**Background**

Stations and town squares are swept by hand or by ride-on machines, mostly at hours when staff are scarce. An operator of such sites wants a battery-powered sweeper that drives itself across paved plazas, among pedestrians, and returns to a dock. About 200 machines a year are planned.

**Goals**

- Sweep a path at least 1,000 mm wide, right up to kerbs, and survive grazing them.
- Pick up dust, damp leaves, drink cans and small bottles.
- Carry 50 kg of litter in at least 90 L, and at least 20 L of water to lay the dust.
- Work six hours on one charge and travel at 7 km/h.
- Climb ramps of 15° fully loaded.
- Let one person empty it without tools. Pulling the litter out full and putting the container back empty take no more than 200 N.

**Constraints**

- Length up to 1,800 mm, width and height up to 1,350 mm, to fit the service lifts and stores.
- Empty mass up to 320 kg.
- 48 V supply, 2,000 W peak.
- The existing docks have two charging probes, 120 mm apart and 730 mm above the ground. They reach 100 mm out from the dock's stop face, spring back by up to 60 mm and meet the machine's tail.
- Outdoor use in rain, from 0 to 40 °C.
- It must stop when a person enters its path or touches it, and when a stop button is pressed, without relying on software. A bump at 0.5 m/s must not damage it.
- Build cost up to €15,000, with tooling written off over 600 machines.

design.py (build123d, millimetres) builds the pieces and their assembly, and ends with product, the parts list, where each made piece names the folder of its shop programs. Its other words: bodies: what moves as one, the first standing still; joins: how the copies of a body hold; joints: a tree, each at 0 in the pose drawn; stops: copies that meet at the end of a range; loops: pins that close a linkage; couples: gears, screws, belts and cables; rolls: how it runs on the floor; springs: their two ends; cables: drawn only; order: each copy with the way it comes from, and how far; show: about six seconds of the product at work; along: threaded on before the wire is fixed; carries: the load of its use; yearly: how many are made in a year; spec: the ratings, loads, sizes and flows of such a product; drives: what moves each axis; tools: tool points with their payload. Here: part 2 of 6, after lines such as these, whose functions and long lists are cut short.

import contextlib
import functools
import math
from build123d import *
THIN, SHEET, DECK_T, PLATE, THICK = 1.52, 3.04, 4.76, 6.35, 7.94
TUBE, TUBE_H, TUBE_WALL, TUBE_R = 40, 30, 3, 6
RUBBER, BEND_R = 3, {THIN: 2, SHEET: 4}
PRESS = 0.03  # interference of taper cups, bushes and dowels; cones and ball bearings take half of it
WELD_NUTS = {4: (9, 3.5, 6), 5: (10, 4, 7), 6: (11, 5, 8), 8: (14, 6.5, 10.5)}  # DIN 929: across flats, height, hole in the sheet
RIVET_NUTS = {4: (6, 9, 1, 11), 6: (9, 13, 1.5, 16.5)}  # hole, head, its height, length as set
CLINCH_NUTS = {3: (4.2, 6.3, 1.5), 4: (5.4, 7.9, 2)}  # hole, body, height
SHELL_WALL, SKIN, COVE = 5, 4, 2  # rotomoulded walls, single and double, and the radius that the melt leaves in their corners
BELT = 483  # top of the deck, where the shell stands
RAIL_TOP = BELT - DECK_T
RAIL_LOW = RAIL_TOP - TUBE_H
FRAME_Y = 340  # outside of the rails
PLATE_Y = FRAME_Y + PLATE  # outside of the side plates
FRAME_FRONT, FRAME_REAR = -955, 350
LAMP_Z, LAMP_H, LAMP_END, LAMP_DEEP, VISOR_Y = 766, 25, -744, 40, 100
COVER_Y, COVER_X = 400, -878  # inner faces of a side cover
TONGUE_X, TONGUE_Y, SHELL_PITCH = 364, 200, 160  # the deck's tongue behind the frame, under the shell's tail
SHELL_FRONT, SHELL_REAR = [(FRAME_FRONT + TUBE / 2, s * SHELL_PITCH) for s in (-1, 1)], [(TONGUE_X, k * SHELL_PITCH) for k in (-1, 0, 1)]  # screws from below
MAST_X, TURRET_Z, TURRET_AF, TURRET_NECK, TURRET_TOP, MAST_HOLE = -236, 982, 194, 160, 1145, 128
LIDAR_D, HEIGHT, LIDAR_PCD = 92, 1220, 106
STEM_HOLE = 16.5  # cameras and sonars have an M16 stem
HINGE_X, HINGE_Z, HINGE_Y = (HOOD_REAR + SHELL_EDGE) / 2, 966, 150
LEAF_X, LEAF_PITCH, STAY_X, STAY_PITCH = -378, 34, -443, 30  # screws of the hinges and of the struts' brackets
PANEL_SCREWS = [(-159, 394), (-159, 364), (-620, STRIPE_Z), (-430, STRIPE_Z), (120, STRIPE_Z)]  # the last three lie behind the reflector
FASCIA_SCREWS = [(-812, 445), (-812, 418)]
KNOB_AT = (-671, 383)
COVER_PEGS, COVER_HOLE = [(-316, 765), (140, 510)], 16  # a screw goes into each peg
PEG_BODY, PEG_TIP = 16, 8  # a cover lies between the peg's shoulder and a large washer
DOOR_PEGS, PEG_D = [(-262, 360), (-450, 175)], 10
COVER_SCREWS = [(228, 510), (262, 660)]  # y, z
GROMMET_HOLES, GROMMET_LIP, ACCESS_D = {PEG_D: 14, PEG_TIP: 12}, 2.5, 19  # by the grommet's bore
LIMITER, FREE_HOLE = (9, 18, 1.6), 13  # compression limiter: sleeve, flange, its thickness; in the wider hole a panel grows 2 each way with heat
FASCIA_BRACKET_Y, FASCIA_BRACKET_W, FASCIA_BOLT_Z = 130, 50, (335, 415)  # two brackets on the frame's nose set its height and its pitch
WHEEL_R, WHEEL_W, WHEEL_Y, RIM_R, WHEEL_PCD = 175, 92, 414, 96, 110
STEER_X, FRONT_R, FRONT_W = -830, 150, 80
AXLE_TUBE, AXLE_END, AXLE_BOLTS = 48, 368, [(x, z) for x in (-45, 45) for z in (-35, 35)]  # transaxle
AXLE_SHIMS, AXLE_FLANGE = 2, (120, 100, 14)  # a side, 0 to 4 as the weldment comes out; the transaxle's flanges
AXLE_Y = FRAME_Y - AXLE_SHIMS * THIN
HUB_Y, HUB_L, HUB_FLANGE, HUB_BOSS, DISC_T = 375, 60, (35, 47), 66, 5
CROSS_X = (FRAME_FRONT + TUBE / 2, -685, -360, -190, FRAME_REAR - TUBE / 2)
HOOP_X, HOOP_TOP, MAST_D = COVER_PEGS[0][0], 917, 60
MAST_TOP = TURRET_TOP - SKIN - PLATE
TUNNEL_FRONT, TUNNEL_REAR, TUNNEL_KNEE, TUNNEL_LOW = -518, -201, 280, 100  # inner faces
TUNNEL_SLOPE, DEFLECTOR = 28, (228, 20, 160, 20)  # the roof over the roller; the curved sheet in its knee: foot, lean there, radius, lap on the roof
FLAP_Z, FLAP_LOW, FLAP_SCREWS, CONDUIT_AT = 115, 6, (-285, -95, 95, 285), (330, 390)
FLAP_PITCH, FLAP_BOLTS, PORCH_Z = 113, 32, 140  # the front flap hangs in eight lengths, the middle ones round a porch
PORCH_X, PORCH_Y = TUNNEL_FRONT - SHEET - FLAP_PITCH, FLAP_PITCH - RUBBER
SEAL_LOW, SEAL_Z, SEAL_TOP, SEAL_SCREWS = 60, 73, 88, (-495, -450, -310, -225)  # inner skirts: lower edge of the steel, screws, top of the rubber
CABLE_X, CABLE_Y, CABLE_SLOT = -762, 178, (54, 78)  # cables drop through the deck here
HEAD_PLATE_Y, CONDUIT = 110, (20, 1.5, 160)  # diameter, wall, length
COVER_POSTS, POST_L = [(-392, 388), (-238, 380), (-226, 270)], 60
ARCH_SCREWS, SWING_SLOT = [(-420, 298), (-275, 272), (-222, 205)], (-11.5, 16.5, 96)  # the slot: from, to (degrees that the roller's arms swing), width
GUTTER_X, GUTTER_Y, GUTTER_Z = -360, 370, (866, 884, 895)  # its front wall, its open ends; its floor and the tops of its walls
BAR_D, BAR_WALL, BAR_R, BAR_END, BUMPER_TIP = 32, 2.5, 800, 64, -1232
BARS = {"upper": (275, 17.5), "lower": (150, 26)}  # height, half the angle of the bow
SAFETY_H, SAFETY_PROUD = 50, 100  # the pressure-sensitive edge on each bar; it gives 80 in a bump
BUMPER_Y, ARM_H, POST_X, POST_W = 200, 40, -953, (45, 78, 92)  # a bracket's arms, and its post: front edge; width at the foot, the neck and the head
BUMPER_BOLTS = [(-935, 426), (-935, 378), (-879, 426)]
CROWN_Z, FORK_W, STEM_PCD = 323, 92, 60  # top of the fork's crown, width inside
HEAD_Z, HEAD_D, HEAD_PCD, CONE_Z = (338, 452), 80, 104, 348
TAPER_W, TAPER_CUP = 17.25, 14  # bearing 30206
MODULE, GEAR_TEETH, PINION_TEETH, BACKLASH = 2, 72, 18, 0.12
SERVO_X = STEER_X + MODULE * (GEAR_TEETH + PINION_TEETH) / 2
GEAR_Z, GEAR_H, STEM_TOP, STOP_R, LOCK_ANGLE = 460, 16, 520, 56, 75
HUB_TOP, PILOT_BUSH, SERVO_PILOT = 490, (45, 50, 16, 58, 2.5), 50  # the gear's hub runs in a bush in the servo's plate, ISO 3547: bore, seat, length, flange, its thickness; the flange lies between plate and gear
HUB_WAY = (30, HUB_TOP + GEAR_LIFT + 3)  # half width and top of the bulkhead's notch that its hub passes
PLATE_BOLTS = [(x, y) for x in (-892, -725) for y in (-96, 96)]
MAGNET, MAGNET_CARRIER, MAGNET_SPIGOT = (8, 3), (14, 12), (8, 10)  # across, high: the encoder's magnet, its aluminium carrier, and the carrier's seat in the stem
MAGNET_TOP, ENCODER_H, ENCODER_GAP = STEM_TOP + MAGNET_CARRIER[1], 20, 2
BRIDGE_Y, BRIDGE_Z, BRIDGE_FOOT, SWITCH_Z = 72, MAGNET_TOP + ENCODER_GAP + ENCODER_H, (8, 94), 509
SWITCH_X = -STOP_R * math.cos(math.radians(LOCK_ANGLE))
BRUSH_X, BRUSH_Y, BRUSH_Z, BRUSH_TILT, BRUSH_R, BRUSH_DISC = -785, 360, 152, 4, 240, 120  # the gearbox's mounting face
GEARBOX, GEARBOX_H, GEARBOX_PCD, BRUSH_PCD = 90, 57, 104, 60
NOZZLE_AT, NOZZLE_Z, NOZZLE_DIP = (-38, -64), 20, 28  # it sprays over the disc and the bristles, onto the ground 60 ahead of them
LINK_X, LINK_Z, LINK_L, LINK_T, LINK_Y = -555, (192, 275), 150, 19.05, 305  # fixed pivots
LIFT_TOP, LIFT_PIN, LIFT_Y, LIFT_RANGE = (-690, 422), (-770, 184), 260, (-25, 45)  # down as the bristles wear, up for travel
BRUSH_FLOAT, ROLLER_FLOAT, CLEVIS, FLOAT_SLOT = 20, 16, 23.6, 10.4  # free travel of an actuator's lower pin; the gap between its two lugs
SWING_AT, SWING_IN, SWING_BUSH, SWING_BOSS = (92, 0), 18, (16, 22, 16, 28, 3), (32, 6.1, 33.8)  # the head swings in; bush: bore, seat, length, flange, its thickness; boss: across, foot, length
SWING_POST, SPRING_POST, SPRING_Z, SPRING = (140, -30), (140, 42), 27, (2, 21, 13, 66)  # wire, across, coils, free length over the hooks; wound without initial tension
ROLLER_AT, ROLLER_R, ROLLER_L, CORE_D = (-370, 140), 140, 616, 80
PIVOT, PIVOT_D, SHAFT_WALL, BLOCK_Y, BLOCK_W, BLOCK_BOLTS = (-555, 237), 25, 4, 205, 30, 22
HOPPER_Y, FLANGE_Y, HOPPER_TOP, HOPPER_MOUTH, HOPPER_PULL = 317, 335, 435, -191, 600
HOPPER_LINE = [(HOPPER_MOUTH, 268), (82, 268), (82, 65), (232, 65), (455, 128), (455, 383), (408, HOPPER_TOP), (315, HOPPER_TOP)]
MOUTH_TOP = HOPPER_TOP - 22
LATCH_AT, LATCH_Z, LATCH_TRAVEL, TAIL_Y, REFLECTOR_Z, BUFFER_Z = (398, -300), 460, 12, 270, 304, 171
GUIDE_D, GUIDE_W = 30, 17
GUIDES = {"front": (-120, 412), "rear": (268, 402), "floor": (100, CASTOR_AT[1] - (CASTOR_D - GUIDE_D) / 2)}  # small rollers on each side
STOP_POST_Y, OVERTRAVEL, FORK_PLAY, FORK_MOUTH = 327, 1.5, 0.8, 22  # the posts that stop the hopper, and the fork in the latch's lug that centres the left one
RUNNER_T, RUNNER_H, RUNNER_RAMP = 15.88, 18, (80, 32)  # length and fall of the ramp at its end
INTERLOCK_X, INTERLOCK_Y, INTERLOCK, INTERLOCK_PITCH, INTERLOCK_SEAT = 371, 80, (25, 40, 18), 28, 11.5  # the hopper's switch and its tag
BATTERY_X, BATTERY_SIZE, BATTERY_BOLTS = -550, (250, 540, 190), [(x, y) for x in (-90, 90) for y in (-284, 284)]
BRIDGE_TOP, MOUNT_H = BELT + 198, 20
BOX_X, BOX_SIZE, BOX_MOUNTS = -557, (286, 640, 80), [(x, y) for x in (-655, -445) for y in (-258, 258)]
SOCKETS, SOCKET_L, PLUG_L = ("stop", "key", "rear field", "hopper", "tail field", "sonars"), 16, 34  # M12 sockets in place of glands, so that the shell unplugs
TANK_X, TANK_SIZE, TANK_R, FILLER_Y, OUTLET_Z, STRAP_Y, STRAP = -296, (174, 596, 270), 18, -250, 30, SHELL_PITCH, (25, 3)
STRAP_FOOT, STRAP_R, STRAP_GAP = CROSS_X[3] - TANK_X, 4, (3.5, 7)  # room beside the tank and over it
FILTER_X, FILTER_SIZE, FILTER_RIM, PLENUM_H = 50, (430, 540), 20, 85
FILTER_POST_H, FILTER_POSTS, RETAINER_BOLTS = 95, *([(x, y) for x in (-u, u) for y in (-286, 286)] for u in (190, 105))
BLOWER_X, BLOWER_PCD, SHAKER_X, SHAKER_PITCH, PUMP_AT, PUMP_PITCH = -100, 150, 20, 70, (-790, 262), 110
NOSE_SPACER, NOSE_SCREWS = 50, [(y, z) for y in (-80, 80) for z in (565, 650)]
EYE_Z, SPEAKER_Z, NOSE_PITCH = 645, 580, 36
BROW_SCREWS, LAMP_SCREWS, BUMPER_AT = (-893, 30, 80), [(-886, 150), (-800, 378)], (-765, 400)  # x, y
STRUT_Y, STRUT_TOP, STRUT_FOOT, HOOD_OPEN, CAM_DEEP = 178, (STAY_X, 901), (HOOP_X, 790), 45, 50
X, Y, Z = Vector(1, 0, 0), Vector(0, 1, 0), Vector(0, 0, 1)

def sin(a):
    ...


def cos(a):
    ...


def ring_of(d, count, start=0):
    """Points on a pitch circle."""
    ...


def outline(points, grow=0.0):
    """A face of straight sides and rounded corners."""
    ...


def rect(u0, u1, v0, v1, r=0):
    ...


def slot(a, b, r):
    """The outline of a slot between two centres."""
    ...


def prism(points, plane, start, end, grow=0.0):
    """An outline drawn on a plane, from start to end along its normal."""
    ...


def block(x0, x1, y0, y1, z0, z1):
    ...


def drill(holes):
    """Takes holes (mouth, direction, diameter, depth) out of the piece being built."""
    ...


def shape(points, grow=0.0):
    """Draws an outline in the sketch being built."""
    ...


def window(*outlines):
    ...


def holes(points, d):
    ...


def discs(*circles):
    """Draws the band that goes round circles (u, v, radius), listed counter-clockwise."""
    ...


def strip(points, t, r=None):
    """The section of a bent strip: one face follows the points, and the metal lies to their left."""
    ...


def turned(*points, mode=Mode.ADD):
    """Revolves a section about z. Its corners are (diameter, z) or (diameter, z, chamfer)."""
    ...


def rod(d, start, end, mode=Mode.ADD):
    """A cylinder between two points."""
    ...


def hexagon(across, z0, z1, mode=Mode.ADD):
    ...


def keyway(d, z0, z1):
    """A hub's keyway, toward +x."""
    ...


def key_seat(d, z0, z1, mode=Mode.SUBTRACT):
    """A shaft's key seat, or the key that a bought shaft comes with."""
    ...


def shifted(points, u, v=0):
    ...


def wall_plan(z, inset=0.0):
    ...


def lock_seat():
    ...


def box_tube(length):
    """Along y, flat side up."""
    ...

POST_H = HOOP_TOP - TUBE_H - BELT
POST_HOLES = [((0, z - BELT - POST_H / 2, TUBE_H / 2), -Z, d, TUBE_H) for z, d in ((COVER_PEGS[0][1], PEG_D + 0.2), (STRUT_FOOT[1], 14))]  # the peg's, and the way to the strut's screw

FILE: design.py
BEAM_HOLES = [((-TUBE / 2, s * HINGE_Y + k * LEAF_PITCH, 0), X, RIVET_NUTS[6][0], TUBE_WALL) for s in (-1, 1) for k in (-0.5, 0.5)]


def make_hoop_post():
    with BuildPart() as post:
        box_tube(POST_H)
        drill(POST_HOLES)
    return post.part


def make_hoop_beam():
    with BuildPart() as beam:
        box_tube(2 * FRAME_Y)
        drill(BEAM_HOLES)
    return beam.part


STRAP_BOLTS = [(TANK_X + k * STRAP_FOOT, s * STRAP_Y) for k in (-1, 1) for s in (-1, 1)]
PUMP_BOLTS = [(PUMP_AT[0] + k * PUMP_PITCH, PUMP_AT[1]) for k in (-0.5, 0.5)]
INTERLOCK_SCREWS = [(INTERLOCK_X, INTERLOCK_Y + k * INTERLOCK_PITCH) for k in (-0.5, 0.5)]
DECK_NUTS = {6: PLATE_BOLTS + STRAP_BOLTS + PUMP_BOLTS, 8: shifted(BATTERY_BOLTS, BATTERY_X) + shifted(FILTER_POSTS, FILTER_X)}
CABLE_SLOT_LINE = rect(-CABLE_SLOT[0] / 2, CABLE_SLOT[0] / 2, -CABLE_SLOT[1] / 2, CABLE_SLOT[1] / 2, 12)


def make_deck():
    w, l = FILTER_SIZE
    with BuildPart() as deck:
        with BuildSketch(Plane.XY.offset(RAIL_TOP)):
            half = [(FRAME_FRONT, -PLATE_Y, 5), (FRAME_REAR + 10, -PLATE_Y, 5), (FRAME_REAR + 10, -TONGUE_Y, 10), (TONGUE_X + 14, 18 - TONGUE_Y, 10)]
            shape(half + [(x, -y, r) for x, y, r in half[::-1]])
            window(rect(STEER_X - 80, SERVO_X + 32, -82, 82, 12), rect(FILTER_X - w / 2 - 0.4, FILTER_X + w / 2 + 0.4, -l / 2 - 0.4, l / 2 + 0.4, 6))
            window(*[shifted(CABLE_SLOT_LINE, CABLE_X, s * CABLE_Y) for s in (-1, 1)])
            window(*[rect(BATTERY_X - 95, BATTERY_X + 95, *sorted((s * 20, s * 240)), 20) for s in (-1, 1)])  # lightening, closed by the battery
            holes(DECK_NUTS[6] + shifted(RETAINER_BOLTS, FILTER_X), WELD_NUTS[6][2])
            holes(DECK_NUTS[8], WELD_NUTS[8][2])
            holes(SHELL_FRONT, 6.6)
            window(*[slot((x - 4, y), (x + 4, y), 3.3) for x, y in SHELL_REAR])
            holes(INTERLOCK_SCREWS, 4)
            holes([(TONGUE_X, INTERLOCK_Y)], STEM_HOLE)
        extrude(amount=DECK_T)
    return deck.part


def make_slot_grommet():
    """For a plate from z = 0 down to -DECK_T."""
    with BuildPart() as grommet:
        for grow, low, high in ((5, 0, 2), (0, -DECK_T, 0), (1.5, -DECK_T - 2, -DECK_T)):
            add(prism(CABLE_SLOT_LINE, Plane.XY, low, high, grow))
        add(prism(CABLE_SLOT_LINE, Plane.XY, -DECK_T - 2, 2, -2.5), mode=Mode.SUBTRACT)
    return grommet.part


def swung(point, angle):
    """Where a point of the swing frame lies when its arms are raised by an angle."""
    u, v = point[0] - PIVOT[0], point[1] - PIVOT[1]
    return PIVOT[0] + u * cos(angle) - v * sin(angle), PIVOT[1] + u * sin(angle) + v * cos(angle)


ROLLER_LOW = swung(ROLLER_AT, SWING_SLOT[0])


def swing_slot():
    """The room in which a bearing of the roller rises and sinks. It runs out through the lower edge."""
    (start, end, width), (x, z) = SWING_SLOT, ROLLER_LOW
    SlotArc(Edge.make_three_point_arc(*[swung(ROLLER_AT, a) for a in (start, 0, end)]), width, mode=Mode.SUBTRACT)
    window(rect(x - width / 3, x + width / 3, 0, z))


def notched(x0, x1, low, top):
    """The outline of a band along the chamber's side; the roller's bearing sinks into the notch in its top."""
    x, floor = ROLLER_LOW[0], round(ROLLER_LOW[1]) - 33
    half = 15 + top - floor
    return [(x0, low, 3), (x1, low, 3), (x1, top, 3), (x + half, top, 3), (x + 15, floor, 6), (x - 15, floor, 6), (x - half, top, 3), (x0, top, 3)]


def make_side_plate(arch):
    knob, strip_z, front, knee, low = KNOB_AT[0], 404, TUNNEL_FRONT - 12, TUNNEL_KNEE - 6, SEAL_TOP + 4 if arch else SEAL_LOW
    with BuildPart() as plate:
        with BuildSketch(Plane.XZ):
            shape([(-850, RAIL_TOP), (-850, strip_z, 5), (knob - 18, strip_z, 5), (knob - 18, KNOB_AT[1] - 16, 12), (knob + 18, KNOB_AT[1] - 16, 12), (knob + 18, strip_z, 5), (front + strip_z - knee, strip_z, 5), (front, knee, 20), (front, low, 5),
                   (-190, low, 5), (-165, 120, 20), (70, 120, 10), (70, 280, 30), (200, 285, 30), (FRAME_REAR, 415, 5), (FRAME_REAR, RAIL_TOP)])
            if arch:
                holes([ROLLER_AT], 2 * ROLLER_R + 12)  # the roller comes out through it
                holes(ARCH_SCREWS, 6)
            else:
                swing_slot()
                holes([swung(MOTOR_AT, SWING_SLOT[0])], 103)  # the roller's motor at its lowest
                holes([(x, SEAL_Z) for x in SEAL_SCREWS], 6)
            window(slot((0, 60), (0, WHEEL_R), AXLE_TUBE / 2 + 0.5), rect(-130, 60, 290, 400, 20))
            holes(shifted(AXLE_BOLTS, 0, WHEEL_R), 11)
            holes(PANEL_SCREWS + FASCIA_SCREWS + COVER_POSTS + [KNOB_AT], 6)
        extrude(amount=PLATE)
    return plate.part


def make_side_plate_left():
    return make_side_plate(True)


def make_side_plate_right():
    return make_side_plate(False)


def make_arch_plate():
    """Shuts the left plate's arch, so that the blower draws through the roller's chamber."""
    with BuildPart() as plate:
        with BuildSketch(Plane.XZ):
            shape([(-526, SEAL_LOW + 4, 5), (-526, 215, 20), (-440, 312, 20), (-290, 312, 20), (-210, 215, 20), (-210, SEAL_LOW + 4, 5)])
            swing_slot()
            holes(ARCH_SCREWS, 6.6)
        extrude(amount=SHEET)
    return plate.part


def make_arch_sill():
    """Welded inside the arch plate, flush with the side plate, so that the left inner skirt comes off with it."""
    with BuildPart() as sill:
        with BuildSketch(Plane.XZ):
            shape(notched(TUNNEL_FRONT, TUNNEL_REAR, SEAL_LOW, SEAL_TOP + 2))
            holes([(x, SEAL_Z) for x in SEAL_SCREWS], 6)
        extrude(amount=PLATE)
    return sill.part


def make_conduit():
    """Takes the traction cable through the stream of litter."""
    d, wall, length = CONDUIT
    return make_ring(d - 2 * wall, d, length)


WALL_FLAPS = [Location((TUNNEL_FRONT - SHEET, k * FLAP_PITCH, 0), (0, 0, 180)) for k in (-2.5, -1.5, 1.5, 2.5)]  # x points away from the wall
PORCH_FLAPS = [Location(at, (0, 0, turn)) for s in (-1, 1) for at, turn in (((PORCH_X, s * FLAP_PITCH / 2, 0), 180), ((PORCH_X + FLAP_PITCH / 2, s * PORCH_Y, 0), s * 90))]


def flap_bolts(at, out=0.0):
    """The two screws of a length of the front flap."""
    return [(at * Pos(out, s * FLAP_BOLTS, FLAP_Z)).position for s in (-1, 1)]


def flap_holes(flaps):
    return [(p, -Plane(at).x_dir, WELD_NUTS[6][2], SHEET) for at in flaps for p in flap_bolts(at)]


def make_porch():
    """Carries the middle of the front flap so far ahead of the roller that a can or a bottle folds it right back."""
    wall, relief = TUNNEL_FRONT - SHEET, BEND_R[SHEET] + SHEET + 1
    with BuildPart() as porch:
        add(prism(strip([(wall, PORCH_Z), (PORCH_X, PORCH_Z), (PORCH_X, TUNNEL_LOW)], SHEET), Plane.XZ, relief - PORCH_Y, PORCH_Y - relief))
        add(prism(strip([(PORCH_Y, TUNNEL_LOW), (PORCH_Y, PORCH_Z), (-PORCH_Y, PORCH_Z), (-PORCH_Y, TUNNEL_LOW)], SHEET), Plane.YZ, PORCH_X + relief, wall))
        drill(flap_holes(PORCH_FLAPS))
    return porch.part


BLOCK_HOLES = [(s * (BLOCK_Y + BLOCK_W / 2), PIVOT[1] + k * BLOCK_BOLTS) for s in (-1, 1) for k in (-1, 1)]


def on_slope(z):
    """x and z of a point under the tunnel's sloping roof."""
    return TUNNEL_FRONT + (z - TUNNEL_KNEE) * cos(TUNNEL_SLOPE) / sin(TUNNEL_SLOPE), z


def make_tunnel_front():
    """Front wall and roof in one: it leads the litter up and back over the roller, and ends flush with the top edge of the hopper's mouth."""
    (y, z), a, r = CONDUIT_AT, TUNNEL_SLOPE, CONDUIT[0] / 2 + 1
    roof_at_conduit = Plane((on_slope(z)[0], 0, z), x_dir=(cos(a), 0, sin(a)), z_dir=(-sin(a), 0, cos(a)))
    with BuildPart() as wall:
        add(prism(strip([(TUNNEL_FRONT, TUNNEL_LOW), on_slope(TUNNEL_KNEE), on_slope(MOUTH_TOP), (TUNNEL_REAR, MOUTH_TOP)], SHEET), Plane.XZ, -FRAME_Y, FRAME_Y))
        drill(flap_holes(WALL_FLAPS))
        drill([((TUNNEL_FRONT, *at), -X, 9, SHEET) for at in BLOCK_HOLES])
        add(prism(rect(-(r + SHEET * cos(a)) / sin(a), r / sin(a), y - r, y + 2 * r, 4), roof_at_conduit, -1, 5), mode=Mode.SUBTRACT)
    return wall.part


def make_deflector():
    """A rolled sheet in the tunnel's knee, so that damp litter slides round onto the roof and keeps its speed."""
    (foot, lean, r, lap), a = DEFLECTOR, TUNNEL_SLOPE
    corner = on_slope(foot + (TUNNEL_KNEE - foot) * cos(a) * cos(lean) / cos(a + lean))
    reach = (r + THIN) * math.tan(math.radians(90 - a - lean) / 2) + lap
    with BuildPart() as sheet:
        add(prism(strip([on_slope(corner[1] + reach * sin(a)), corner, (TUNNEL_FRONT, foot)], THIN, r), Plane.XZ, -FRAME_Y, FRAME_Y))
    return sheet.part


def mouth(grow):
    """The opening through which the litter enters the hopper."""
    return rect(-HOPPER_Y + 22 - grow, HOPPER_Y - 22 + grow, HOPPER_LINE[0][1] + 20 - grow, MOUTH_TOP + grow, 6)


def make_tunnel_rear():
    y, z = CONDUIT_AT
    with BuildPart() as wall:
        with BuildSketch(Plane.YZ.offset(TUNNEL_REAR)):
            shape(rect(-FRAME_Y, FRAME_Y, TUNNEL_LOW, RAIL_LOW))
            window(mouth(0), rect(y - 11, y + 20, z - 11, z + 11, 4))
            holes([(v, FLAP_Z) for v in FLAP_SCREWS], WELD_NUTS[6][2])
        extrude(amount=SHEET)
    return wall.part


def make_runner():
    """A cam for the hopper's rollers. In the first 40 of the pull the hopper sinks off its seals, by 75 it stands on its castors, and the ramp lifts it again on the way in."""
    (x0, seat), (x1, flat) = ((x, z - GUIDE_D / 2) for x, z in (GUIDES["front"], GUIDES["rear"]))
    knee, (run, fall) = x1 + 7, RUNNER_RAMP
    with BuildPart() as runner:
        with BuildSketch(Plane.XZ):
            shape([(x0 - 22, seat, 3), (x0 + 8, seat, 20), (x0 + 38, flat, 20), (knee, flat, 20), (knee + run, flat - fall, 6), (knee + run - 6, flat - fall - RUNNER_H + 2, 6), (knee - 4, flat - RUNNER_H, 10), (x0 - 22, flat - RUNNER_H, 3)])
        extrude(amount=RUNNER_T)
    return runner.part


def make_head_plate():
    with BuildPart() as plate:
        with BuildSketch(Plane.XY.offset(RAIL_LOW - THICK)):
            shape(rect(FRAME_FRONT + 10, CROSS_X[1] + 10, -HEAD_PLATE_Y - 4, HEAD_PLATE_Y + 4, 10))
            holes([(STEER_X, 0)], HEAD_D + 0.3)
            holes(shifted(ring_of(HEAD_PCD, 4, 45), STEER_X), 9)
        extrude(amount=THICK)
    return plate.part


def make_head_rib():
    """Two of them box the head plate to the deck, and shut the steering gears in."""
    with BuildPart() as rib:
        with BuildSketch(Plane.XZ):
            shape(rect(CROSS_X[0] + TUBE / 2, CROSS_X[1] - TUBE / 2, RAIL_LOW, RAIL_TOP))
        extrude(amount=PLATE)
    return rib.part


def make_link_bracket():
    """Reaches round the roller's cross shaft."""
    wall, (low, high) = TUNNEL_FRONT - SHEET, LINK_Z
    with BuildPart() as bracket:
        with BuildSketch(Plane.XZ):
            shape([(wall, low - 17), (wall, TUNNEL_KNEE - 4), (LINK_X + 8, high + 17, 10), (LINK_X - 17, high + 17, 15), (LINK_X - 17, low - 17, 15)])
            window(slot(PIVOT, (PIVOT[0] - 40, PIVOT[1]), PIVOT_D / 2 + 3))
            holes([(LINK_X, z) for z in LINK_Z], 10)
        extrude(amount=THICK)
    return bracket.part


def make_lift_lug():
    x, z = LIFT_TOP
    with BuildPart() as lug:
        with BuildSketch(Plane.XZ):
            shape([(x - 9, RAIL_LOW), (x - 13, z - 13, 12), (x + 13, z - 13, 12), (x + 19, RAIL_LOW)])
            holes([LIFT_TOP], 8)
        extrude(amount=THICK)
    return lug.part


def make_bumper_lug():
    """A gusset under the front cross member, behind it and under the deck; it is stronger than the bracket that is bolted to it."""
    member, low, heel = FRAME_FRONT + TUBE, BUMPER_BOLTS[1][1] - 18, CABLE_X - CABLE_SLOT[0] / 2 - 11
    with BuildPart() as lug:
        with BuildSketch(Plane.XZ):
            shape([(FRAME_FRONT, RAIL_LOW), (FRAME_FRONT, low, 8), (member + 10, low, 20), (heel, RAIL_LOW + 10, 20), (heel, RAIL_TOP), (member, RAIL_TOP), (member, RAIL_LOW)])
            holes(BUMPER_BOLTS, 11)
        extrude(amount=THICK)
    return lug.part


def make_fascia_bracket():
    """Hangs from the face of the front cross member."""
    half = FASCIA_BRACKET_W / 2
    with BuildPart() as bracket:
        with BuildSketch(Plane.YZ):
            shape(rect(-half, half, FASCIA_BOLT_Z[0] - 15, RAIL_TOP - TUBE_R, 5))
            holes([(0, z) for z in FASCIA_BOLT_Z], 9)
        extrude(amount=DECK_T)
    return bracket.part


FORK_ROOT = FRAME_REAR + 10


def make_latch_lug():
    """Its fork takes the hopper's left post, and brings the slot in the hopper's lip under the plunger."""
    (x, y), post, throat, mouth_half = LATCH_AT, -STOP_POST_Y, THICK / 2 + FORK_PLAY, FORK_MOUTH / 2
    fork = [(x, post - mouth_half, 1), (FORK_ROOT + 16, post - throat, 10), (FORK_ROOT, post - throat, 1), (FORK_ROOT, post + throat, 1), (FORK_ROOT + 16, post + throat, 10), (x, post + mouth_half, 10)]
    with BuildPart() as lug:
        with BuildSketch(Plane.XY.offset(LATCH_Z)):
            shape([(FRAME_REAR, post - mouth_half - 6), (x, post - mouth_half - 6, 2), *fork, (x + 18, post + mouth_half, 12), (x + 18, y + 18, 10), (FRAME_REAR, y + 52)])
            holes([LATCH_AT], 16)
        extrude(amount=PLATE)
    return lug.part


def make_peg_lug():
    x, z = COVER_PEGS[1]
    with BuildPart() as lug:
        with BuildSketch(Plane.XZ):
            shape([(x - 20, BELT), (x + 20, BELT), (x + 20, z + 18, 15), (x - 20, z + 18, 15)])
            holes([(x, z)], PEG_D + 0.2)
        extrude(amount=PLATE)
    return lug.part


PEG_FOOT, PEG_END, PEG_THREAD = FRAME_Y - 4, COVER_Y + SKIN + GROMMET_LIP, 18  # a cover's peg ends with its grommet


def make_cover_peg():
    """Its foot sits in the frame; the grommet lies on the shoulder behind its tip."""
    foot, shoulder, length = (y - PEG_FOOT for y in (FRAME_Y, COVER_Y - GROMMET_LIP, PEG_END))
    with BuildPart() as peg:
        turned((0, 0), (PEG_D, 0, 0.5), (PEG_D, foot), (PEG_BODY, foot, 0.3), (PEG_BODY, shoulder, 0.3), (PEG_TIP, shoulder), (PEG_TIP, length, 0.5), (0, length))
        drill([((0, 0, length), -Z, 5, PEG_THREAD)])
    return peg.part


def make_door_peg():
    length = 33
    with BuildPart() as peg:
        turned((0, 0), (PEG_D, 0, 0.5), (PEG_D, length - 5), (PEG_D - 4, length), (0, length))
    return peg.part


def make_gutter():
    """Under the hood's rear seam. It pours out beyond the deck's edges."""
    back, (floor, front_top, back_top) = HOOP_X - TUBE / 2, GUTTER_Z
    with BuildPart() as gutter:
        add(prism(strip([(GUTTER_X, front_top), (GUTTER_X, floor), (back, floor), (back, back_top)], THIN), Plane.XZ, -GUTTER_Y, GUTTER_Y))
    return gutter.part


def make_mast_shelf():
    with BuildPart() as shelf:
        with BuildSketch(Plane.XY.offset(HOOP_TOP)):
            shape([(HOOP_X - 8, -80, 5), (MAST_X + 45, -40, 25), (MAST_X + 45, 40, 25), (HOOP_X - 8, 80, 5)])
            holes([(MAST_X, 0)], 30)
        extrude(amount=THICK)
    return shelf.part


def make_mast():
    with BuildPart() as mast:
        with BuildSketch():
            Circle(MAST_D / 2)
            Circle(MAST_D / 2 - TUBE_WALL, mode=Mode.SUBTRACT)
        extrude(amount=MAST_TOP - HOOP_TOP - THICK)
    return mast.part


def make_mast_plate():
    with BuildPart() as plate:
        with BuildSketch():
            Circle(MAST_HOLE / 2 - 3)
            holes([(0, 0)], 24)
            holes(ring_of(LIDAR_PCD, 4, 45), 4)
        extrude(amount=PLATE)
    return plate.part


def make_strut_hanger():
    x, z = STRUT_FOOT
    with BuildPart() as hanger:
        with BuildSketch(Plane.XZ):
            shape([(HOOP_X - 14, HOOP_TOP - TUBE_H), (x - 10, z - 10, 9), (x + 10, z - 10, 9), (HOOP_X + 14, HOOP_TOP - TUBE_H)])
            holes([STRUT_FOOT], 5)
        extrude(amount=PLATE)
    return hanger.part


def make_bulkhead():
    top, arch, (half, high) = LAMP_Z - SHEET, 550, HUB_WAY
    notch = [(-half, arch, 5), (-half, high, 5), (half, high, 5), (half, arch, 5)]
    with BuildPart() as wall:
        with BuildSketch(Plane.YZ.offset(COVER_X)):
            shape([(-285, BELT), (-125, BELT), (-125, arch, 15), *notch, (125, arch, 15), (125, BELT), (285, BELT), (285, 720), (255, top), (-255, top), (-285, 720)])
            window(*[rect(*sorted((s * 115, s * 225)), 575, 730, 20) for s in (-1, 1)])
            holes([(s * y, z) for y, z in COVER_SCREWS for s in (-1, 1)], WELD_NUTS[6][2])
            holes(NOSE_SCREWS + [(k * NOSE_PITCH, z) for k in (-0.5, 0.5) for z in (EYE_Z, SPEAKER_Z)], 4.5)
            holes([(0, EYE_Z), (0, SPEAKER_Z)], 14)
        extrude(amount=SHEET)
    return wall.part


def make_brow_plate():
    x, camera, visor = BROW_SCREWS
    with BuildPart() as plate:
        with BuildSketch(Plane.XY.offset(LAMP_Z - SHEET)):
            add(Pos(0, 0, -LAMP_Z) * Face(wall_plan(LAMP_Z, 14)))
            window([(LAMP_END, 500), (LAMP_END, 345), (-795, 300, 30), (-795, -300, 30), (LAMP_END, -345), (LAMP_END, -500), (600, -500), (600, 500)])
            holes([(u, s * v) for u, v in LAMP_SCREWS for s in (-1, 1)], WELD_NUTS[5][2])
            holes([(x, s * visor) for s in (-1, 1)], WELD_NUTS[4][2])
            holes([(x, s * camera) for s in (-1, 1)], 4.5)
        extrude(amount=SHEET)
    return plate.part


def make_lock_strike():
    """A hook that the lock's cam turns under."""
    seat = lock_seat()
    rear = Y.cross(seat.z_dir)
    on = lambda u, deep, r: ((seat.origin + rear * u - seat.z_dir * deep).X, (seat.origin + rear * u - seat.z_dir * deep).Z, r)
    with BuildPart() as strike:
        with BuildSketch(Plane.XZ):
            shape([(-838, LAMP_Z), (-803, LAMP_Z), on(-11, CAM_DEEP + 10, 3), on(-11, CAM_DEEP - 0.3, 1), on(9, CAM_DEEP - 0.3, 0), on(15, CAM_DEEP - 3, 2), on(15, CAM_DEEP - 12, 3), on(-28, CAM_DEEP - 12, 6)])
        extrude(amount=SHEET)
    return strike.part

def make_battery_bridge():
    """The battery slides in under it from the left; the electronics stand on it."""
    half = BATTERY_SIZE[0] / 2 + 8
    with BuildPart() as bridge:
        add(prism(strip([(BATTERY_X + half, BELT), (BATTERY_X + half, BRIDGE_TOP), (BATTERY_X - half, BRIDGE_TOP), (BATTERY_X - half, BELT)], SHEET), Plane.XZ, -275, 275))
        for y in (-175, 0, 175):
            add(prism(rect(y - 65, y + 65, BELT + 30, BRIDGE_TOP - 35, 20), Plane.YZ, -800, -300), mode=Mode.SUBTRACT)
            add(prism(rect(BATTERY_X - 85, BATTERY_X + 85, y - 65, y + 65, 20), Plane.XY, BRIDGE_TOP - 5, BRIDGE_TOP + 1), mode=Mode.SUBTRACT)
        drill([((x, y, BRIDGE_TOP), -Z, 6.6, SHEET) for x, y in BOX_MOUNTS])
    return bridge.part


# ================================================================ Bumper
def bar_centre(z):
    return Vector(BUMPER_TIP + SAFETY_PROUD + BAR_D / 2 + BAR_R, 0, z)


def bar_end(which, s):
    """The place of a bar's end: z points out of it, and x to its front."""
    z, a = BARS[which]
    way, front = Vector(sin(a), s * cos(a), 0), Vector(-cos(a), s * sin(a), 0)
    return Plane(bar_centre(z) + front * BAR_R + way * BAR_END, x_dir=front, z_dir=way)


def bar_line(which):
    left, right = bar_end(which, -1), bar_end(which, 1)
    with BuildLine() as line:
        a, b = (end.origin - end.z_dir * BAR_END for end in (left, right))
        Line(left.origin, a)
        ThreePointArc(a, bar_centre(a.Z) - X * BAR_R, b)
        Line(b, right.origin)
    return line.line


def make_bar(which):
    with BuildPart() as bar:
        with BuildSketch(bar_end(which, -1)):
            Circle(BAR_D / 2)
            Circle(BAR_D / 2 - BAR_WALL, mode=Mode.SUBTRACT)
        sweep(path=bar_line(which))
    return bar.part


def make_safety_edge(which):
    """A deep foam profile with a saddle for the tube; its switching chamber is left out"""
    with BuildPart() as edge:
        with BuildSketch(bar_end(which, -1)):
            shape(slot((SAFETY_H / 2 - 6, 0), (BAR_D / 2 + SAFETY_PROUD - SAFETY_H / 2, 0), SAFETY_H / 2))
            holes([(0, 0)], BAR_D + 0.06)
        sweep(path=bar_line(which))
    return edge.part


def make_upper_bar():
    return make_bar("upper")


def make_lower_bar():
    return make_bar("lower")


def make_bumper_bracket():
    """A post behind the fascia with an arm to each bar; the front scanner looks through between them."""
    nest = bar_centre(0).X - math.sqrt((BAR_R - BAR_D / 2) ** 2 - (BUMPER_Y + THICK) ** 2) - BAR_D / 2 - 0.5
    (high, _), (low, _), (foot, neck, head) = *BARS.values(), POST_W
    tip, half, top = nest + 4, ARM_H / 2, RAIL_LOW - 5
    with BuildPart() as bracket:
        with BuildSketch(Plane.XZ):
            shape([(POST_X, top, 5), (POST_X, high + half, 5), (tip, high + half), (tip, high - half), (POST_X, high - half, 12), (POST_X, low + half, 20), (tip, low + half), (tip, low - half),
                   (POST_X + foot, low - half, 35), (POST_X + neck, BUMPER_BOLTS[1][1], 40), (POST_X + head, top - 30, 20), (POST_X + head, top, 5)])
            holes([(nest, high), (nest, low)], BAR_D + 1.2)
            holes(BUMPER_BOLTS, 11)
        extrude(amount=THICK)
    return bracket.part


def make_tube_plug():
    """Its three ribs are drawn as moulded, 0.8 larger than the tube's bore."""
    bore = BAR_D - 2 * BAR_WALL
    ribs = [p for z in (-2, -6, -10) for p in ((bore - 1, z), (bore + 0.8, z), (bore + 0.8, z - 1.5), (bore - 1, z - 2.5))]
    with BuildPart() as plug:
        turned((0, 5), (BAR_D, 5, 3), (BAR_D, 0), (bore - 1, 0), *ribs, (bore - 7, -12.5), (bore - 7, 0), (0, 0))
    return plug.part


# ================================================================ Standard parts. A screw's origin is under its head.
CAP_HEADS = {3: (5.5, 2.5), 4: (7, 3), 5: (8.5, 4), 6: (10, 5), 8: (13, 6)}  # ISO 4762: head, key
BUTTON_HEADS = {4: (7.6, 2.2, 2.5), 5: (9.5, 2.75, 3), 6: (10.5, 3.3, 4)}  # ISO 7380: head, height, key
FLANGED_HEADS = {5: (11.8, 1, 2.75, 3), 6: (13.6, 1.2, 3.3, 4), 8: (17.8, 1.5, 4.4, 5)}  # ISO 7380-2: flange, its thickness, height, key
FLANGE_HEADS = {6: (14.2, 6.6, 10), 8: (18, 8.1, 13), 10: (22.3, 9.2, 15)}  # DIN 6921: flange, height, across flats
NUTS = {4: (7, 3.2, 5), 6: (10, 5.2, 7), 8: (13, 6.8, 9.2), 10: (16, 8.4, 11.4), 16: (24, 14.8, 19.6), 20: (30, 18, 24)}  # ISO 10511
SHOULDERS = {6: (5, 9.5, 10, 4.5, 3), 10: (8, 13, 16, 7, 5), 12: (10, 16, 18, 8, 6), 16: (12, 18, 24, 11, 8)}  # ISO 7379: thread, its length, head, height, key
STUDS = {3: 6, 4: 8, 6: 8, 8: 14}  # of hexagon spacers
PITCH = {3: 0.5, 4: 0.7, 5: 0.8, 6: 1, 8: 1.25, 10: 1.5, 12: 1.75, 16: 2, 20: 2.5}


def make_screw(d, length):
    head, key = CAP_HEADS[d]
    with BuildPart() as screw:
        turned((0, -length), (d, -length, d / 10), (d, 0), (head, 0), (head, d, d / 10), (0, d))
        hexagon(key, d * 0.45, d, Mode.SUBTRACT)
    return screw.part


def make_button_screw(d, length):
    head, high, key = BUTTON_HEADS[d]
    with BuildPart() as screw:
        turned((0, -length), (d, -length, d / 10), (d, 0), (head, 0), (head, high * 0.2), (head * 0.8, high * 0.7), (key * 1.25, high), (0, high))
        hexagon(key, high * 0.4, high, Mode.SUBTRACT)
    return screw.part


def make_flanged_screw(d, length):
    flange, rim, high, key = FLANGED_HEADS[d]
    with BuildPart() as screw:
        turned((0, -length), (d, -length, d / 10), (d, 0), (flange, 0), (flange, rim), (flange * 0.78, rim), (flange * 0.62, high * 0.8), (key * 1.25, high), (0, high))
        hexagon(key, high * 0.4, high, Mode.SUBTRACT)
    return screw.part


def make_flange_bolt(d, length):
    flange, high, across = FLANGE_HEADS[d]
    with BuildPart() as bolt:
        turned((0, -length), (d, -length, d / 10), (d, 0), (flange, 0), (flange, d / 6), (across - 1, d / 2.5), (0, d / 2.5))
        hexagon(across, d / 6, high)
    return bolt.part


def make_axle_bolt():
    with BuildPart() as bolt:
        turned((0, -140), (20, -140, 1), (20, 0), (0, 0))
        hexagon(30, 0, 12.5)
    return bolt.part


def make_forming_screw(d, length):
    head, high = 2 * d, 0.75 * d
    with BuildPart() as screw:
        turned((0, -length), (d, -length, d / 10), (d, 0), (head, 0), (head, high, high * 0.4), (0, high))
        add([block(-u, u, -v, v, high / 2, high) for u, v in ((d / 2, 0.4), (0.4, d / 2))], mode=Mode.SUBTRACT)
    return screw.part


def make_shoulder_screw(d, length):
    """The shoulder seats on z = 0."""
    thread, deep, head, high, key = SHOULDERS[d]
    with BuildPart() as screw:
        turned((0, -deep), (thread, -deep, 0.6), (thread, 0), (d - 0.03, 0), (d - 0.03, length), (head, length), (head, length + high, 0.8), (0, length + high))
        hexagon(key, length + high * 0.4, length + high, Mode.SUBTRACT)
    return screw.part


def make_nut(d):
    across, high, whole = NUTS[d]
    with BuildPart() as nut:
        hexagon(across, 0, high)
        turned((0, high), (across * 0.94, high), (across * 0.94, whole, d / 10), (0, whole))
        drill([((0, 0, 0), Z, d, whole)])
    return nut.part


def make_panel_nut(d, across, high):
    with BuildPart() as nut:
        hexagon(across, 0, high)
        drill([((0, 0, 0), Z, d, high)])
    return nut.part


def make_weld_nut(d):
    """Its collar centres it in the sheet's hole, below z = 0."""
    across, high, hole = WELD_NUTS[d]
    with BuildPart() as nut:
        hexagon(across, 0, high)
        rod(hole - 0.1, (0, 0, -0.7), (0, 0, 0))
        drill([((0, 0, -0.7), Z, d, high + 0.7)])
    return nut.part


def make_square_nut():
    """A weld nut M8 without a collar, for a plain clearance hole."""
    across, high, _ = WELD_NUTS[8]
    with BuildPart() as nut:
        add(prism(rect(-across / 2, across / 2, -across / 2, across / 2, 1), Plane.XY, 0, high))
        drill([((0, 0, 0), Z, 8, high)])
    return nut.part


def make_clinch_nut(d):
    hole, body, high = CLINCH_NUTS[d]
    with BuildPart() as nut:
        turned((d, -0.9), (hole, -0.9), (hole, 0), (body, 0), (body, high), (d, high))
    return nut.part


def make_ring(bore, outside, high):
    """A washer, a bush or a bearing's ring."""
    with BuildPart() as ring:
        turned((bore, 0), (outside, 0), (outside, high), (bore, high))
    return ring.part


def make_pin(d, length):
    with BuildPart() as pin:
        turned((0, 0), (d, 0, d / 20), (d, length, d / 20), (0, length))
    return pin.part


def make_key(width, height, length):
    with BuildPart() as key:
        with BuildSketch():
            SlotOverall(length, width)
        extrude(amount=height)
        chamfer(key.faces().sort_by(Axis.Z)[0].edges() + key.faces().sort_by(Axis.Z)[-1].edges(), 0.3)
    return key.part


def make_spacer(d, length, stud):
    """A hexagon spacer that stands on z = 0, with a stud below or a second tapped hole."""
    with BuildPart() as spacer:
        hexagon({3: 5.5, 4: 7, 6: 10, 8: 13}[d], 0, length)
        drill([((0, 0, length), -Z, d, min(3 * d, length - 3))] + ([] if stud else [((0, 0, 0), Z, d, 3 * d)]))
        if stud:
            turned((0, -stud), (d, -stud, d / 10), (d, 0), (0, 0))
    return spacer.part


def make_rivet_nut(d):
    hole, head, high, length = RIVET_NUTS[d]
    with BuildPart() as nut:
        turned((1.2 * d, high), (head, high), (head, 0), (hole, 0), (hole, -length, 0.4), (d, -length), (d, d + 1 - length), (1.2 * d, d + 1 - length))
    return nut.part


def make_flush_nut():
    """A rivet nut M6 whose small head sinks into the wall"""
    hole, _, _, length = RIVET_NUTS[6]
    with BuildPart() as nut:
        turned((7.2, 0), (hole, 0), (hole, -length, 0.4), (6, -length), (6, 7 - length), (7.2, 7 - length))
    return nut.part


def make_limiter():
    """Its sleeve is as long as the wall is thick, and takes the screw's force."""
    sleeve, flange, t = LIMITER
    with BuildPart() as limiter:
        turned((6.2, -SKIN), (sleeve, -SKIN), (sleeve, 0), (flange, 0), (flange, t), (6.2, t))
    return limiter.part


def make_insert():
    with BuildPart() as insert:
        turned((4, 0), (5, 0), (5, -8), (4, -8))
    return insert.part


def make_grommet(bore, barb):
    """For a wall from z = 0 down to -SKIN."""
    hole, lip = GROMMET_HOLES[bore], GROMMET_LIP
    with BuildPart() as grommet:
        turned((bore, lip, 1), (hole + 4, lip, 1), (hole + 4, 0), (hole, 0), (hole, -SKIN), (barb, -SKIN), (hole, -SKIN - lip), (bore, -SKIN - lip))
    return grommet.part


def make_buffer():
    with BuildPart() as buffer:
        turned((0, 8), (6, 8), (6, 0), (20, 0, 1), (20, MOUNT_H, 1), (6, MOUNT_H), (6, MOUNT_H + 18, 0.6), (0, MOUNT_H + 18))
    return buffer.part


def make_gland(d):
    with BuildPart() as gland:
        hexagon(d + 4, 0, 5)
        turned((0, -8), (d, -8, 0.6), (d, 0), (d + 2, 0), (d + 2, 22, 3), (0, 22))
        hexagon(d + 3, 9, 16)
        drill([((0, 0, -8), Z, d - 5.5, 30)])
    return gland.part


def make_vent_plug():
    with BuildPart() as plug:
        hexagon(24, 0, 5)
        turned((0, -8), (20, -8, 0.6), (20, 0), (22, 0), (22, 10, 2), (0, 10))
    return plug.part


def make_panel_socket():
    with BuildPart() as socket:
        hexagon(20, 0, 4)
        turned((0, -10), (16, -10, 0.6), (16, SOCKET_L, 0.5), (0, SOCKET_L))
        drill([((0, 0, SOCKET_L), -Z, 12, 10)])
    return socket.part


def make_cable_plug():
    with BuildPart() as plug:
        turned((0, -8), (12, -8, 0.6), (12, 0), (15, 0), (15, 12), (13, 12), (10, PLUG_L, 1), (0, PLUG_L))
    return plug.part


# ================================================================ Rear axle and wheels; z of hub, shaft and wheel points outward
def make_transaxle():
    motor, (w, h, t) = -125, AXLE_FLANGE
    with BuildPart() as axle:
        with BuildSketch(Plane.XZ):
            discs((0, 0, 75), (motor, 0, 57))
        extrude(amount=45, both=True)
        fillet(axle.edges().filter_by(lambda e: abs(e.center().Y) > 44), 10)
        rod(AXLE_TUBE, (0, -AXLE_END, 0), (0, AXLE_END, 0))
        for s in (-1, 1):
            add(Solid.make_cone(52, AXLE_TUBE / 2, 70, Plane((0, s * 45, 0), z_dir=(0, s, 0))))
            loft([Plane.XZ.offset(-s * (AXLE_Y - deep)) * outline(rect(-w / 2, w / 2, -h / 2, h / 2, 14), grow) for deep, grow in ((t, 0), (2, 0), (0, -2))], ruled=True)
            drill([((x, s * AXLE_Y, z), -Y * s, 10, t) for x, z in AXLE_BOLTS] + [((0, s * AXLE_END, 0), -Y * s, 25.06, 70)])
        rod(104, (motor, 45, 0), (motor, 235, 0))
        rod(90, (motor, 235, 0), (motor, 280, 0))  # brake and encoder
    return axle.part


def make_axle_shim():
    """Slid in from below, between a flange of the transaxle and the side plate."""
    w, h, _ = AXLE_FLANGE
    with BuildPart() as shim:
        with BuildSketch(Plane.XZ):
            shape(rect(-w / 2, w / 2, -h / 2 - 15, h / 2, 8))
            window(slot((0, 0), (0, h), AXLE_TUBE / 2 + 0.5))
            holes(AXLE_BOLTS, 11)
        extrude(amount=THIN)
    return shim.part


def make_half_shaft():
    inner = AXLE_END - HUB_Y
    with BuildPart() as shaft:
        turned((0, inner - 69.9), (25, inner - 69.9), (25, inner + 0.1), (32, inner + 0.1), (32, 0), (25, 0), (25, HUB_L - 1, 0.5), (16, HUB_L - 1), (16, HUB_L + 26, 1), (0, HUB_L + 26))
        key_seat(25, 8, 48, Mode.ADD)
    return shaft.part


def make_wheel_hub():
    back, face = HUB_FLANGE
    with BuildPart() as hub:
        turned((25, 0, 0.5), (48, 0, 1), (48, back), (WHEEL_PCD + 26, back, 1), (WHEEL_PCD + 26, face, 1), (HUB_BOSS, face), (HUB_BOSS, HUB_L, 2), (25, HUB_L, 0.5))
        keyway(25, 0, HUB_L)
        drill([((u, v, face), -Z, 10, face - back) for u, v in ring_of(WHEEL_PCD, 6)])
    return hub.part


def tyre(radius, width, bore, blocks):
    with BuildSketch(Plane.XZ) as section:
        shape([(bore, -width / 2 + 6), ((bore + radius) / 2, -width / 2, 60), (radius, -width / 2, 20), (radius, width / 2, 20), ((bore + radius) / 2, width / 2, 60), (bore, width / 2 - 6)])
        window(*[rect(radius - 5, radius + 1, v - 2.5, v + 2.5) for v in (-width / 7, width / 7)])
    revolve(section.sketch, Axis.Z)
    add([Rot(0, 0, 360 * (k + 0.5 + s / 4) / blocks) * block(radius - 6, radius + 1, -2.5, 2.5, *sorted((s * (width / 7 + 6), s * width))) for k in range(blocks) for s in (-1, 1)], mode=Mode.SUBTRACT)


def make_rear_tyre():
    with BuildPart() as part:
        tyre(WHEEL_R, WHEEL_W, RIM_R, 24)
    return part.part


def make_rear_rim():
    face, half = HUB_Y + HUB_FLANGE[1] - WHEEL_Y, WHEEL_W / 2 - 6
    with BuildPart() as rim:
        turned((HUB_BOSS + 0.4, face), (2 * RIM_R - 8, face), (2 * RIM_R - 8, -half), (2 * RIM_R, -half), (2 * RIM_R, half), (2 * RIM_R - 8, half), (2 * RIM_R - 36, face + DISC_T), (HUB_BOSS + 0.4, face + DISC_T))
        drill([((u, v, face), Z, 11, DISC_T) for u, v in ring_of(WHEEL_PCD, 6)])
    return rim.part


# ================================================================ Steering, drawn about its axis at its true height
def make_front_tyre():
    with BuildPart() as part:
        tyre(FRONT_R, FRONT_W, 90, 20)
        Cylinder(95, 20, mode=Mode.SUBTRACT)  # keyed on the rim's rib
    return part.part


def make_front_rim():
    half = FRONT_W / 2
    with BuildPart() as rim:
        turned((30.06, -half - 2), (62, -half - 2, 2), (62, -5), (168, -5), (172, 6 - half), (180, 6 - half), (180, -10), (190, -10), (190, 10), (180, 10), (180, half - 6), (172, half - 6), (168, 5), (62, 5), (62, half + 2, 2), (30.06, half + 2))
    return rim.part


def make_front_sleeve():
    half, step = FORK_W / 2, FRONT_W / 2 + 2.1
    with BuildPart() as sleeve:
        turned((20.2, -half), (36, -half), (36, -step), (30, -step), (30, step), (36, step), (36, half), (20.2, half))
    return sleeve.part


def make_fork_crown():
    with BuildPart() as crown:
        with BuildSketch(Plane.XY.offset(CROWN_Z - THICK)):
            shape(rect(-52, 52, -FORK_W / 2 - THICK - 8, FORK_W / 2 + THICK + 8, 6))
            holes([(0, 0)], 30.3)
            holes(ring_of(STEM_PCD, 4, 45), 9)
        extrude(amount=THICK)
    return crown.part


def make_fork_leg():
    with BuildPart() as leg:
        with BuildSketch(Plane.XZ):
            shape([(-46, CROWN_Z - THICK), (-24, FRONT_R - 27, 26), (24, FRONT_R - 27, 26), (46, CROWN_Z - THICK)])
            holes([(0, FRONT_R)], 20.5)
        extrude(amount=THICK)
    return leg.part


GEAR_TOP, STEM_KEY = GEAR_Z + GEAR_H + 2, (HEAD_Z[1] + 1, HEAD_Z[1] + 21)


def make_stem():
    """The seal and the lower cone are pressed on; the upper cone slides, so that the nut sets the preload."""
    flange, tight, seat, fit, free = CROWN_Z + 12, CONE_Z + TAPER_W + 2, HEAD_Z[1] - 2, 30 + PRESS / 2, 29.96
    with BuildPart() as stem:
        turned((0, CROWN_Z - 6), (30, CROWN_Z - 6, 1), (30, CROWN_Z), (HEAD_D, CROWN_Z, 0.5), (HEAD_D, flange, 0.5), (40, flange), (40, CONE_Z, 1), (fit, CONE_Z), (fit, tight), (free, tight + 1), (free, seat, 1),
               (25, seat), (25, HUB_TOP - 2, 0.5), (20, HUB_TOP - 2), (20, STEM_TOP, 1.5), (0, STEM_TOP))  # two bearing seats, the gear's seat and M20
        drill([((0, 0, STEM_TOP), -Z, *MAGNET_SPIGOT)])
        key_seat(25, *STEM_KEY)
        drill([((u, v, CROWN_Z), Z, 8, 12) for u, v in ring_of(STEM_PCD, 4, 45)])
    return stem.part


def make_magnet_carrier():
    """Holds the encoder's magnet 9 above the steel stem, which would short its field."""
    (across, high), spigot, deep = MAGNET_CARRIER, MAGNET_SPIGOT[0] - 0.05, MAGNET_SPIGOT[1] - 1
    with BuildPart() as carrier:
        turned((0, -deep), (spigot, -deep, 0.5), (spigot, 0), (across, 0, 0.3), (across, high, 0.5), (0, high))
        drill([((0, 0, high), -Z, *MAGNET)])
    return carrier.part


def make_steering_head():
    (low, top), face, fit = HEAD_Z, RAIL_LOW - THICK, 62 - PRESS
    with BuildPart() as head:
        turned((fit, low, 0.8), (HEAD_D, low, 1), (HEAD_D, face - 14), (HEAD_PCD + 20, face - 14, 1), (HEAD_PCD + 20, face, 1), (HEAD_D, face), (HEAD_D, top, 1), (fit, top, 0.8),
               (fit, top - TAPER_W), (55, top - TAPER_W), (55, CONE_Z + TAPER_W), (fit, CONE_Z + TAPER_W))
        drill([((u, v, face), -Z, 8, 14) for u, v in ring_of(HEAD_PCD, 4, 45)])
    return head.part


def make_taper_cup():
    with BuildPart() as cup:
        turned((49.5, 0), (62, 0, 0.8), (62, TAPER_CUP), (56.4, TAPER_CUP))
    return cup.part


def make_taper_cone():
    """The inner ring with its rollers and cage."""
    with BuildPart() as cone:
        turned((30, 1.25), (38, 1.25), (50.9, 3), (56.3, TAPER_CUP), (45, 15.5), (45, TAPER_W), (30, TAPER_W, 0.8))
    return cone.part


def make_shaft_seal():
    """Its rubber-covered steel ring sits on the stem, 0.3 tight, and its lip runs in the head's bore."""
    with BuildPart() as seal:
        turned((39.7, 0), (44, 0), (44, 5), (57, 5), (58, 1), (62, 1), (62, 3), (59, 7), (39.7, 7, 0.5))
    return seal.part


def teeth(count):
    """Draws an involute wheel with a tooth on +x."""
    pitch, base = MODULE * count / 2, MODULE * count / 2 * cos(20)
    root, tip = pitch - 1.25 * MODULE, pitch + MODULE
    involute = lambda r: math.sqrt(max(r / base, 1) ** 2 - 1) - math.acos(min(base / r, 1))
    half = lambda r: math.degrees((math.pi * MODULE / 2 - BACKLASH) / (2 * pitch) + involute(pitch) - involute(r))
    radii = [root + (tip - root) * k / 5 for k in range(6)]
    edges = []
    for k in range(count):
        a, on = 360 * k / count, lambda r, t: (r * cos(t), r * sin(t))
        edges += [Edge.make_spline([Vector(on(r, a + s * half(r))) for r in radii]) for s in (-1, 1)]
        edges.append(Edge.make_three_point_arc(*[on(tip, a + s * half(tip)) for s in (-1, 0, 1)]))
        edges.append(Edge.make_three_point_arc(on(root, a + half(root)), on(root, a + 180 / count), on(root, a + 360 / count - half(root))))
    face = Face(Wire(edges))
    add(face if face.normal_at().Z > 0 else -face)


def make_steering_gear():
    pilot = PILOT_BUSH[0] - 0.06
    with BuildPart() as gear:
        with BuildSketch(Plane.XY.offset(GEAR_Z)):
            teeth(GEAR_TEETH)
        extrude(amount=GEAR_H)
        turned((0, HEAD_Z[1]), (44, HEAD_Z[1], 0.5), (44, GEAR_Z), (pilot, GEAR_Z), (pilot, HUB_TOP, 1), (0, HUB_TOP))
        turned((0, HEAD_Z[1]), (26, HEAD_Z[1]), (25, HEAD_Z[1] + 0.5), (25, HUB_TOP - 0.5), (26, HUB_TOP), (0, HUB_TOP), mode=Mode.SUBTRACT)
        keyway(25, HEAD_Z[1], HUB_TOP)
        drill([((-STOP_R, 0, GEAR_Z + GEAR_H), -Z, 10 - PRESS, GEAR_H)])
    return gear.part


PINION_Z, SERVO_Z = GEAR_Z - 3, BELT + PLATE


def make_pinion():
    with BuildPart() as pinion:
        with BuildSketch(Plane.XY.offset(PINION_Z)):
            teeth(PINION_TEETH)
        extrude(amount=GEAR_TOP - PINION_Z)
        turned((0, PINION_Z), (15, PINION_Z), (14, PINION_Z + 0.5), (14, GEAR_TOP - 0.5), (15, GEAR_TOP), (0, GEAR_TOP), mode=Mode.SUBTRACT)
        keyway(14, PINION_Z, GEAR_TOP)
    return pinion.part


def make_servo_plate():
    """Its two bores, made in one set-up, centre on the gear's hub and on the servo and so set the mesh; its bolts have room. The curved slot is the hard stop, three degrees beyond the range."""
    with BuildPart() as plate:
        with BuildSketch(Plane.XY.offset(BELT)):
            shape(rect(-906, SERVO_X + 42, -110, 110, 10))
            with Locations((STEER_X, 0)):
                SlotArc(Edge.make_circle(STOP_R, start_angle=180 - LOCK_ANGLE - 2, end_angle=180 + LOCK_ANGLE + 2), 12, mode=Mode.SUBTRACT)
            holes([(STEER_X, 0)], PILOT_BUSH[1] - PRESS)
            holes([(SERVO_X, 0)], SERVO_PILOT + 0.03)
            holes(shifted(ring_of(70, 4, 45), SERVO_X), 5)
            holes(PLATE_BOLTS, 9)
            holes([(STEER_X + BRIDGE_FOOT[0], s * BRIDGE_FOOT[1]) for s in (-1, 1)], 6)
        extrude(amount=PLATE)
    return plate.part


def make_servo():
    """60 frame: pilot 50, four M5 on 70."""
    with BuildPart() as servo:
        add(prism(rect(-30, 30, -30, 30, 3), Plane.XY, 0, 10))
        turned((0, -3), (SERVO_PILOT, -3, 0.5), (SERVO_PILOT, 0), (56, 0), (56, 70), (60, 70), (60, 160), (56, 160), (56, 185, 3), (0, 185))
        drill([((u, v, 0), Z, 5.5, 10) for u, v in ring_of(70, 4, 45)] + [((0, 0, -3), Z, 17.06, 33)])
    return servo.part


def output_shaft(d, tip, shoulder, inner, screw):
    """A bought motor's keyed shaft with a tapped end; it points to -z."""
    turned((0, tip + 3 * screw), (screw, tip + 3 * screw), (screw, tip), (d, tip, 0.5), (d, shoulder), (d + 3, shoulder), (d + 3, inner), (0, inner))
    key_seat(d, tip + 2, shoulder - 2, Mode.ADD)


def make_servo_shaft():
    with BuildPart() as shaft:
        output_shaft(14, PINION_Z + 0.5 - SERVO_Z, GEAR_TOP - SERVO_Z, 29.9, 5)
    return shaft.part


def make_encoder_bridge():
    foot, y, top = BRIDGE_FOOT[1] + 12, BRIDGE_Y, BRIDGE_Z
    with BuildPart() as bridge:
        add(prism(strip([(-foot, SERVO_Z), (-y, SERVO_Z), (-y, top), (y, top), (y, SERVO_Z), (foot, SERVO_Z)], SHEET), Plane.YZ, -30, 22))
        drill([((BRIDGE_FOOT[0], s * BRIDGE_FOOT[1], SERVO_Z), Z, 6.6, SHEET) for s in (-1, 1)] + [((SWITCH_X, s * y, SWITCH_Z), Y * s, 8, SHEET) for s in (-1, 1)])
        drill([((0, s * 13, top), Z, 4.5, SHEET) for s in (-1, 1)] + [((0, 0, top), Z, 10, SHEET)])
    return bridge.part


def make_encoder():
    with BuildPart() as encoder:
        turned((0, -ENCODER_H), (36, -ENCODER_H, 1), (36, 0), (0, 0))
        drill([((0, s * 13, 0), -Z, 4, 9) for s in (-1, 1)])
    return encoder.part


def make_proximity_switch():
    with BuildPart() as switch:
        turned((0, -14), (8, -14, 0.5), (8, 24), (5, 27), (0, 27))
    return switch.part


# ================================================================ Side brushes. The carrier's frame lies on the gearbox's face; +y is inboard.
BRUSH_FRAME = Location((BRUSH_X, 0, BRUSH_Z), (0, -BRUSH_TILT, 0))
BRUSH_LOW = -(BRUSH_Z - BRUSH_R * sin(BRUSH_TILT)) / cos(BRUSH_TILT)  # the front bristles touch the floor
HUB_Z = (-8, -12, -20, -34)  # the hub's top, its flange, its end


ARM_TOP = SWING_BOSS[1] + THICK


def on_carrier(u):
    """x and z of a point on top of the carrier's arm."""
    at = (BRUSH_FRAME * Pos(u, 0, ARM_TOP)).position
    return at.X, at.Z


def float_slot(pin, travel):
    """The ends of the slot in which an actuator's lower pin runs; the pin bears on the first. travel: away from the actuator, or toward it if negative."""
    way = (Vector(*pin) - Vector(*LIFT_TOP)).normalized() * math.copysign(1, travel)
    play = (FLOAT_SLOT - 10) / 2
    return [tuple(Vector(*pin) + way * k)[:2] for k in (play, abs(travel) - play)]


def make_carrier_base():
    """The head that carries the motor. It swings under the carrier's arm."""
    with BuildPart() as base:
        with BuildSketch():
            shape([(-52, -77, 11), (-25, -77, 11), (-10, -52, 10), (60, -52, 20), (154, -44, 13), (154, -16, 13), (60, 52, 20), (-52, 52, 10)])
            holes([(0, 0)], 40.3)
            holes(ring_of(GEARBOX_PCD, 4, 45) + [SWING_POST], 8)
            holes([SWING_AT], 12)
            holes([NOZZLE_AT], 10.5)
        extrude(amount=THICK / 2, both=True)
    return base.part


def make_carrier_arm():
    """The ends of its curved slot stop the head. Swung in, the disc lies within the body's flank."""
    reach = Vector(*SWING_POST) - Vector(*SWING_AT)
    out, play, inboard = math.degrees(math.atan2(reach.Y, reach.X)), math.degrees(0.3 / reach.length), BRUSH_Y - LIFT_Y + 34
    with BuildPart() as arm:
        with BuildSketch():
            shape([(68, -22, 15), (122, -59, 15), (156, -42, 20), (156, 53, 12), (90, 53, 2), (90, inboard, 8), (44, inboard, 8), (44, 80, 10), (68, 58, 10)])
            holes([SWING_AT], SWING_BOSS[0] + 0.3)
            holes([SPRING_POST], 8)
            with Locations(SWING_AT):
                SlotArc(Edge.make_circle(reach.length, start_angle=360 + out - SWING_IN + play, end_angle=360 + out - play), 10.6, mode=Mode.SUBTRACT)
        extrude(amount=THICK / 2, both=True)
    return arm.part


def make_swing_boss():
    across, _, length = SWING_BOSS
    bore = SWING_BUSH[1] - PRESS
    with BuildPart() as boss:
        turned((bore, 0, 0.5), (across, 0, 0.5), (across, length, 0.5), (bore, length, 0.5))
    return boss.part


def make_flanged_bush(bore, seat, length, flange, t):
    with BuildPart() as bush:
        turned((bore + 0.02, t - length), (seat, t - length, 0.4), (seat, 0), (flange, 0), (flange, t), (bore + 0.02, t))
    return bush.part
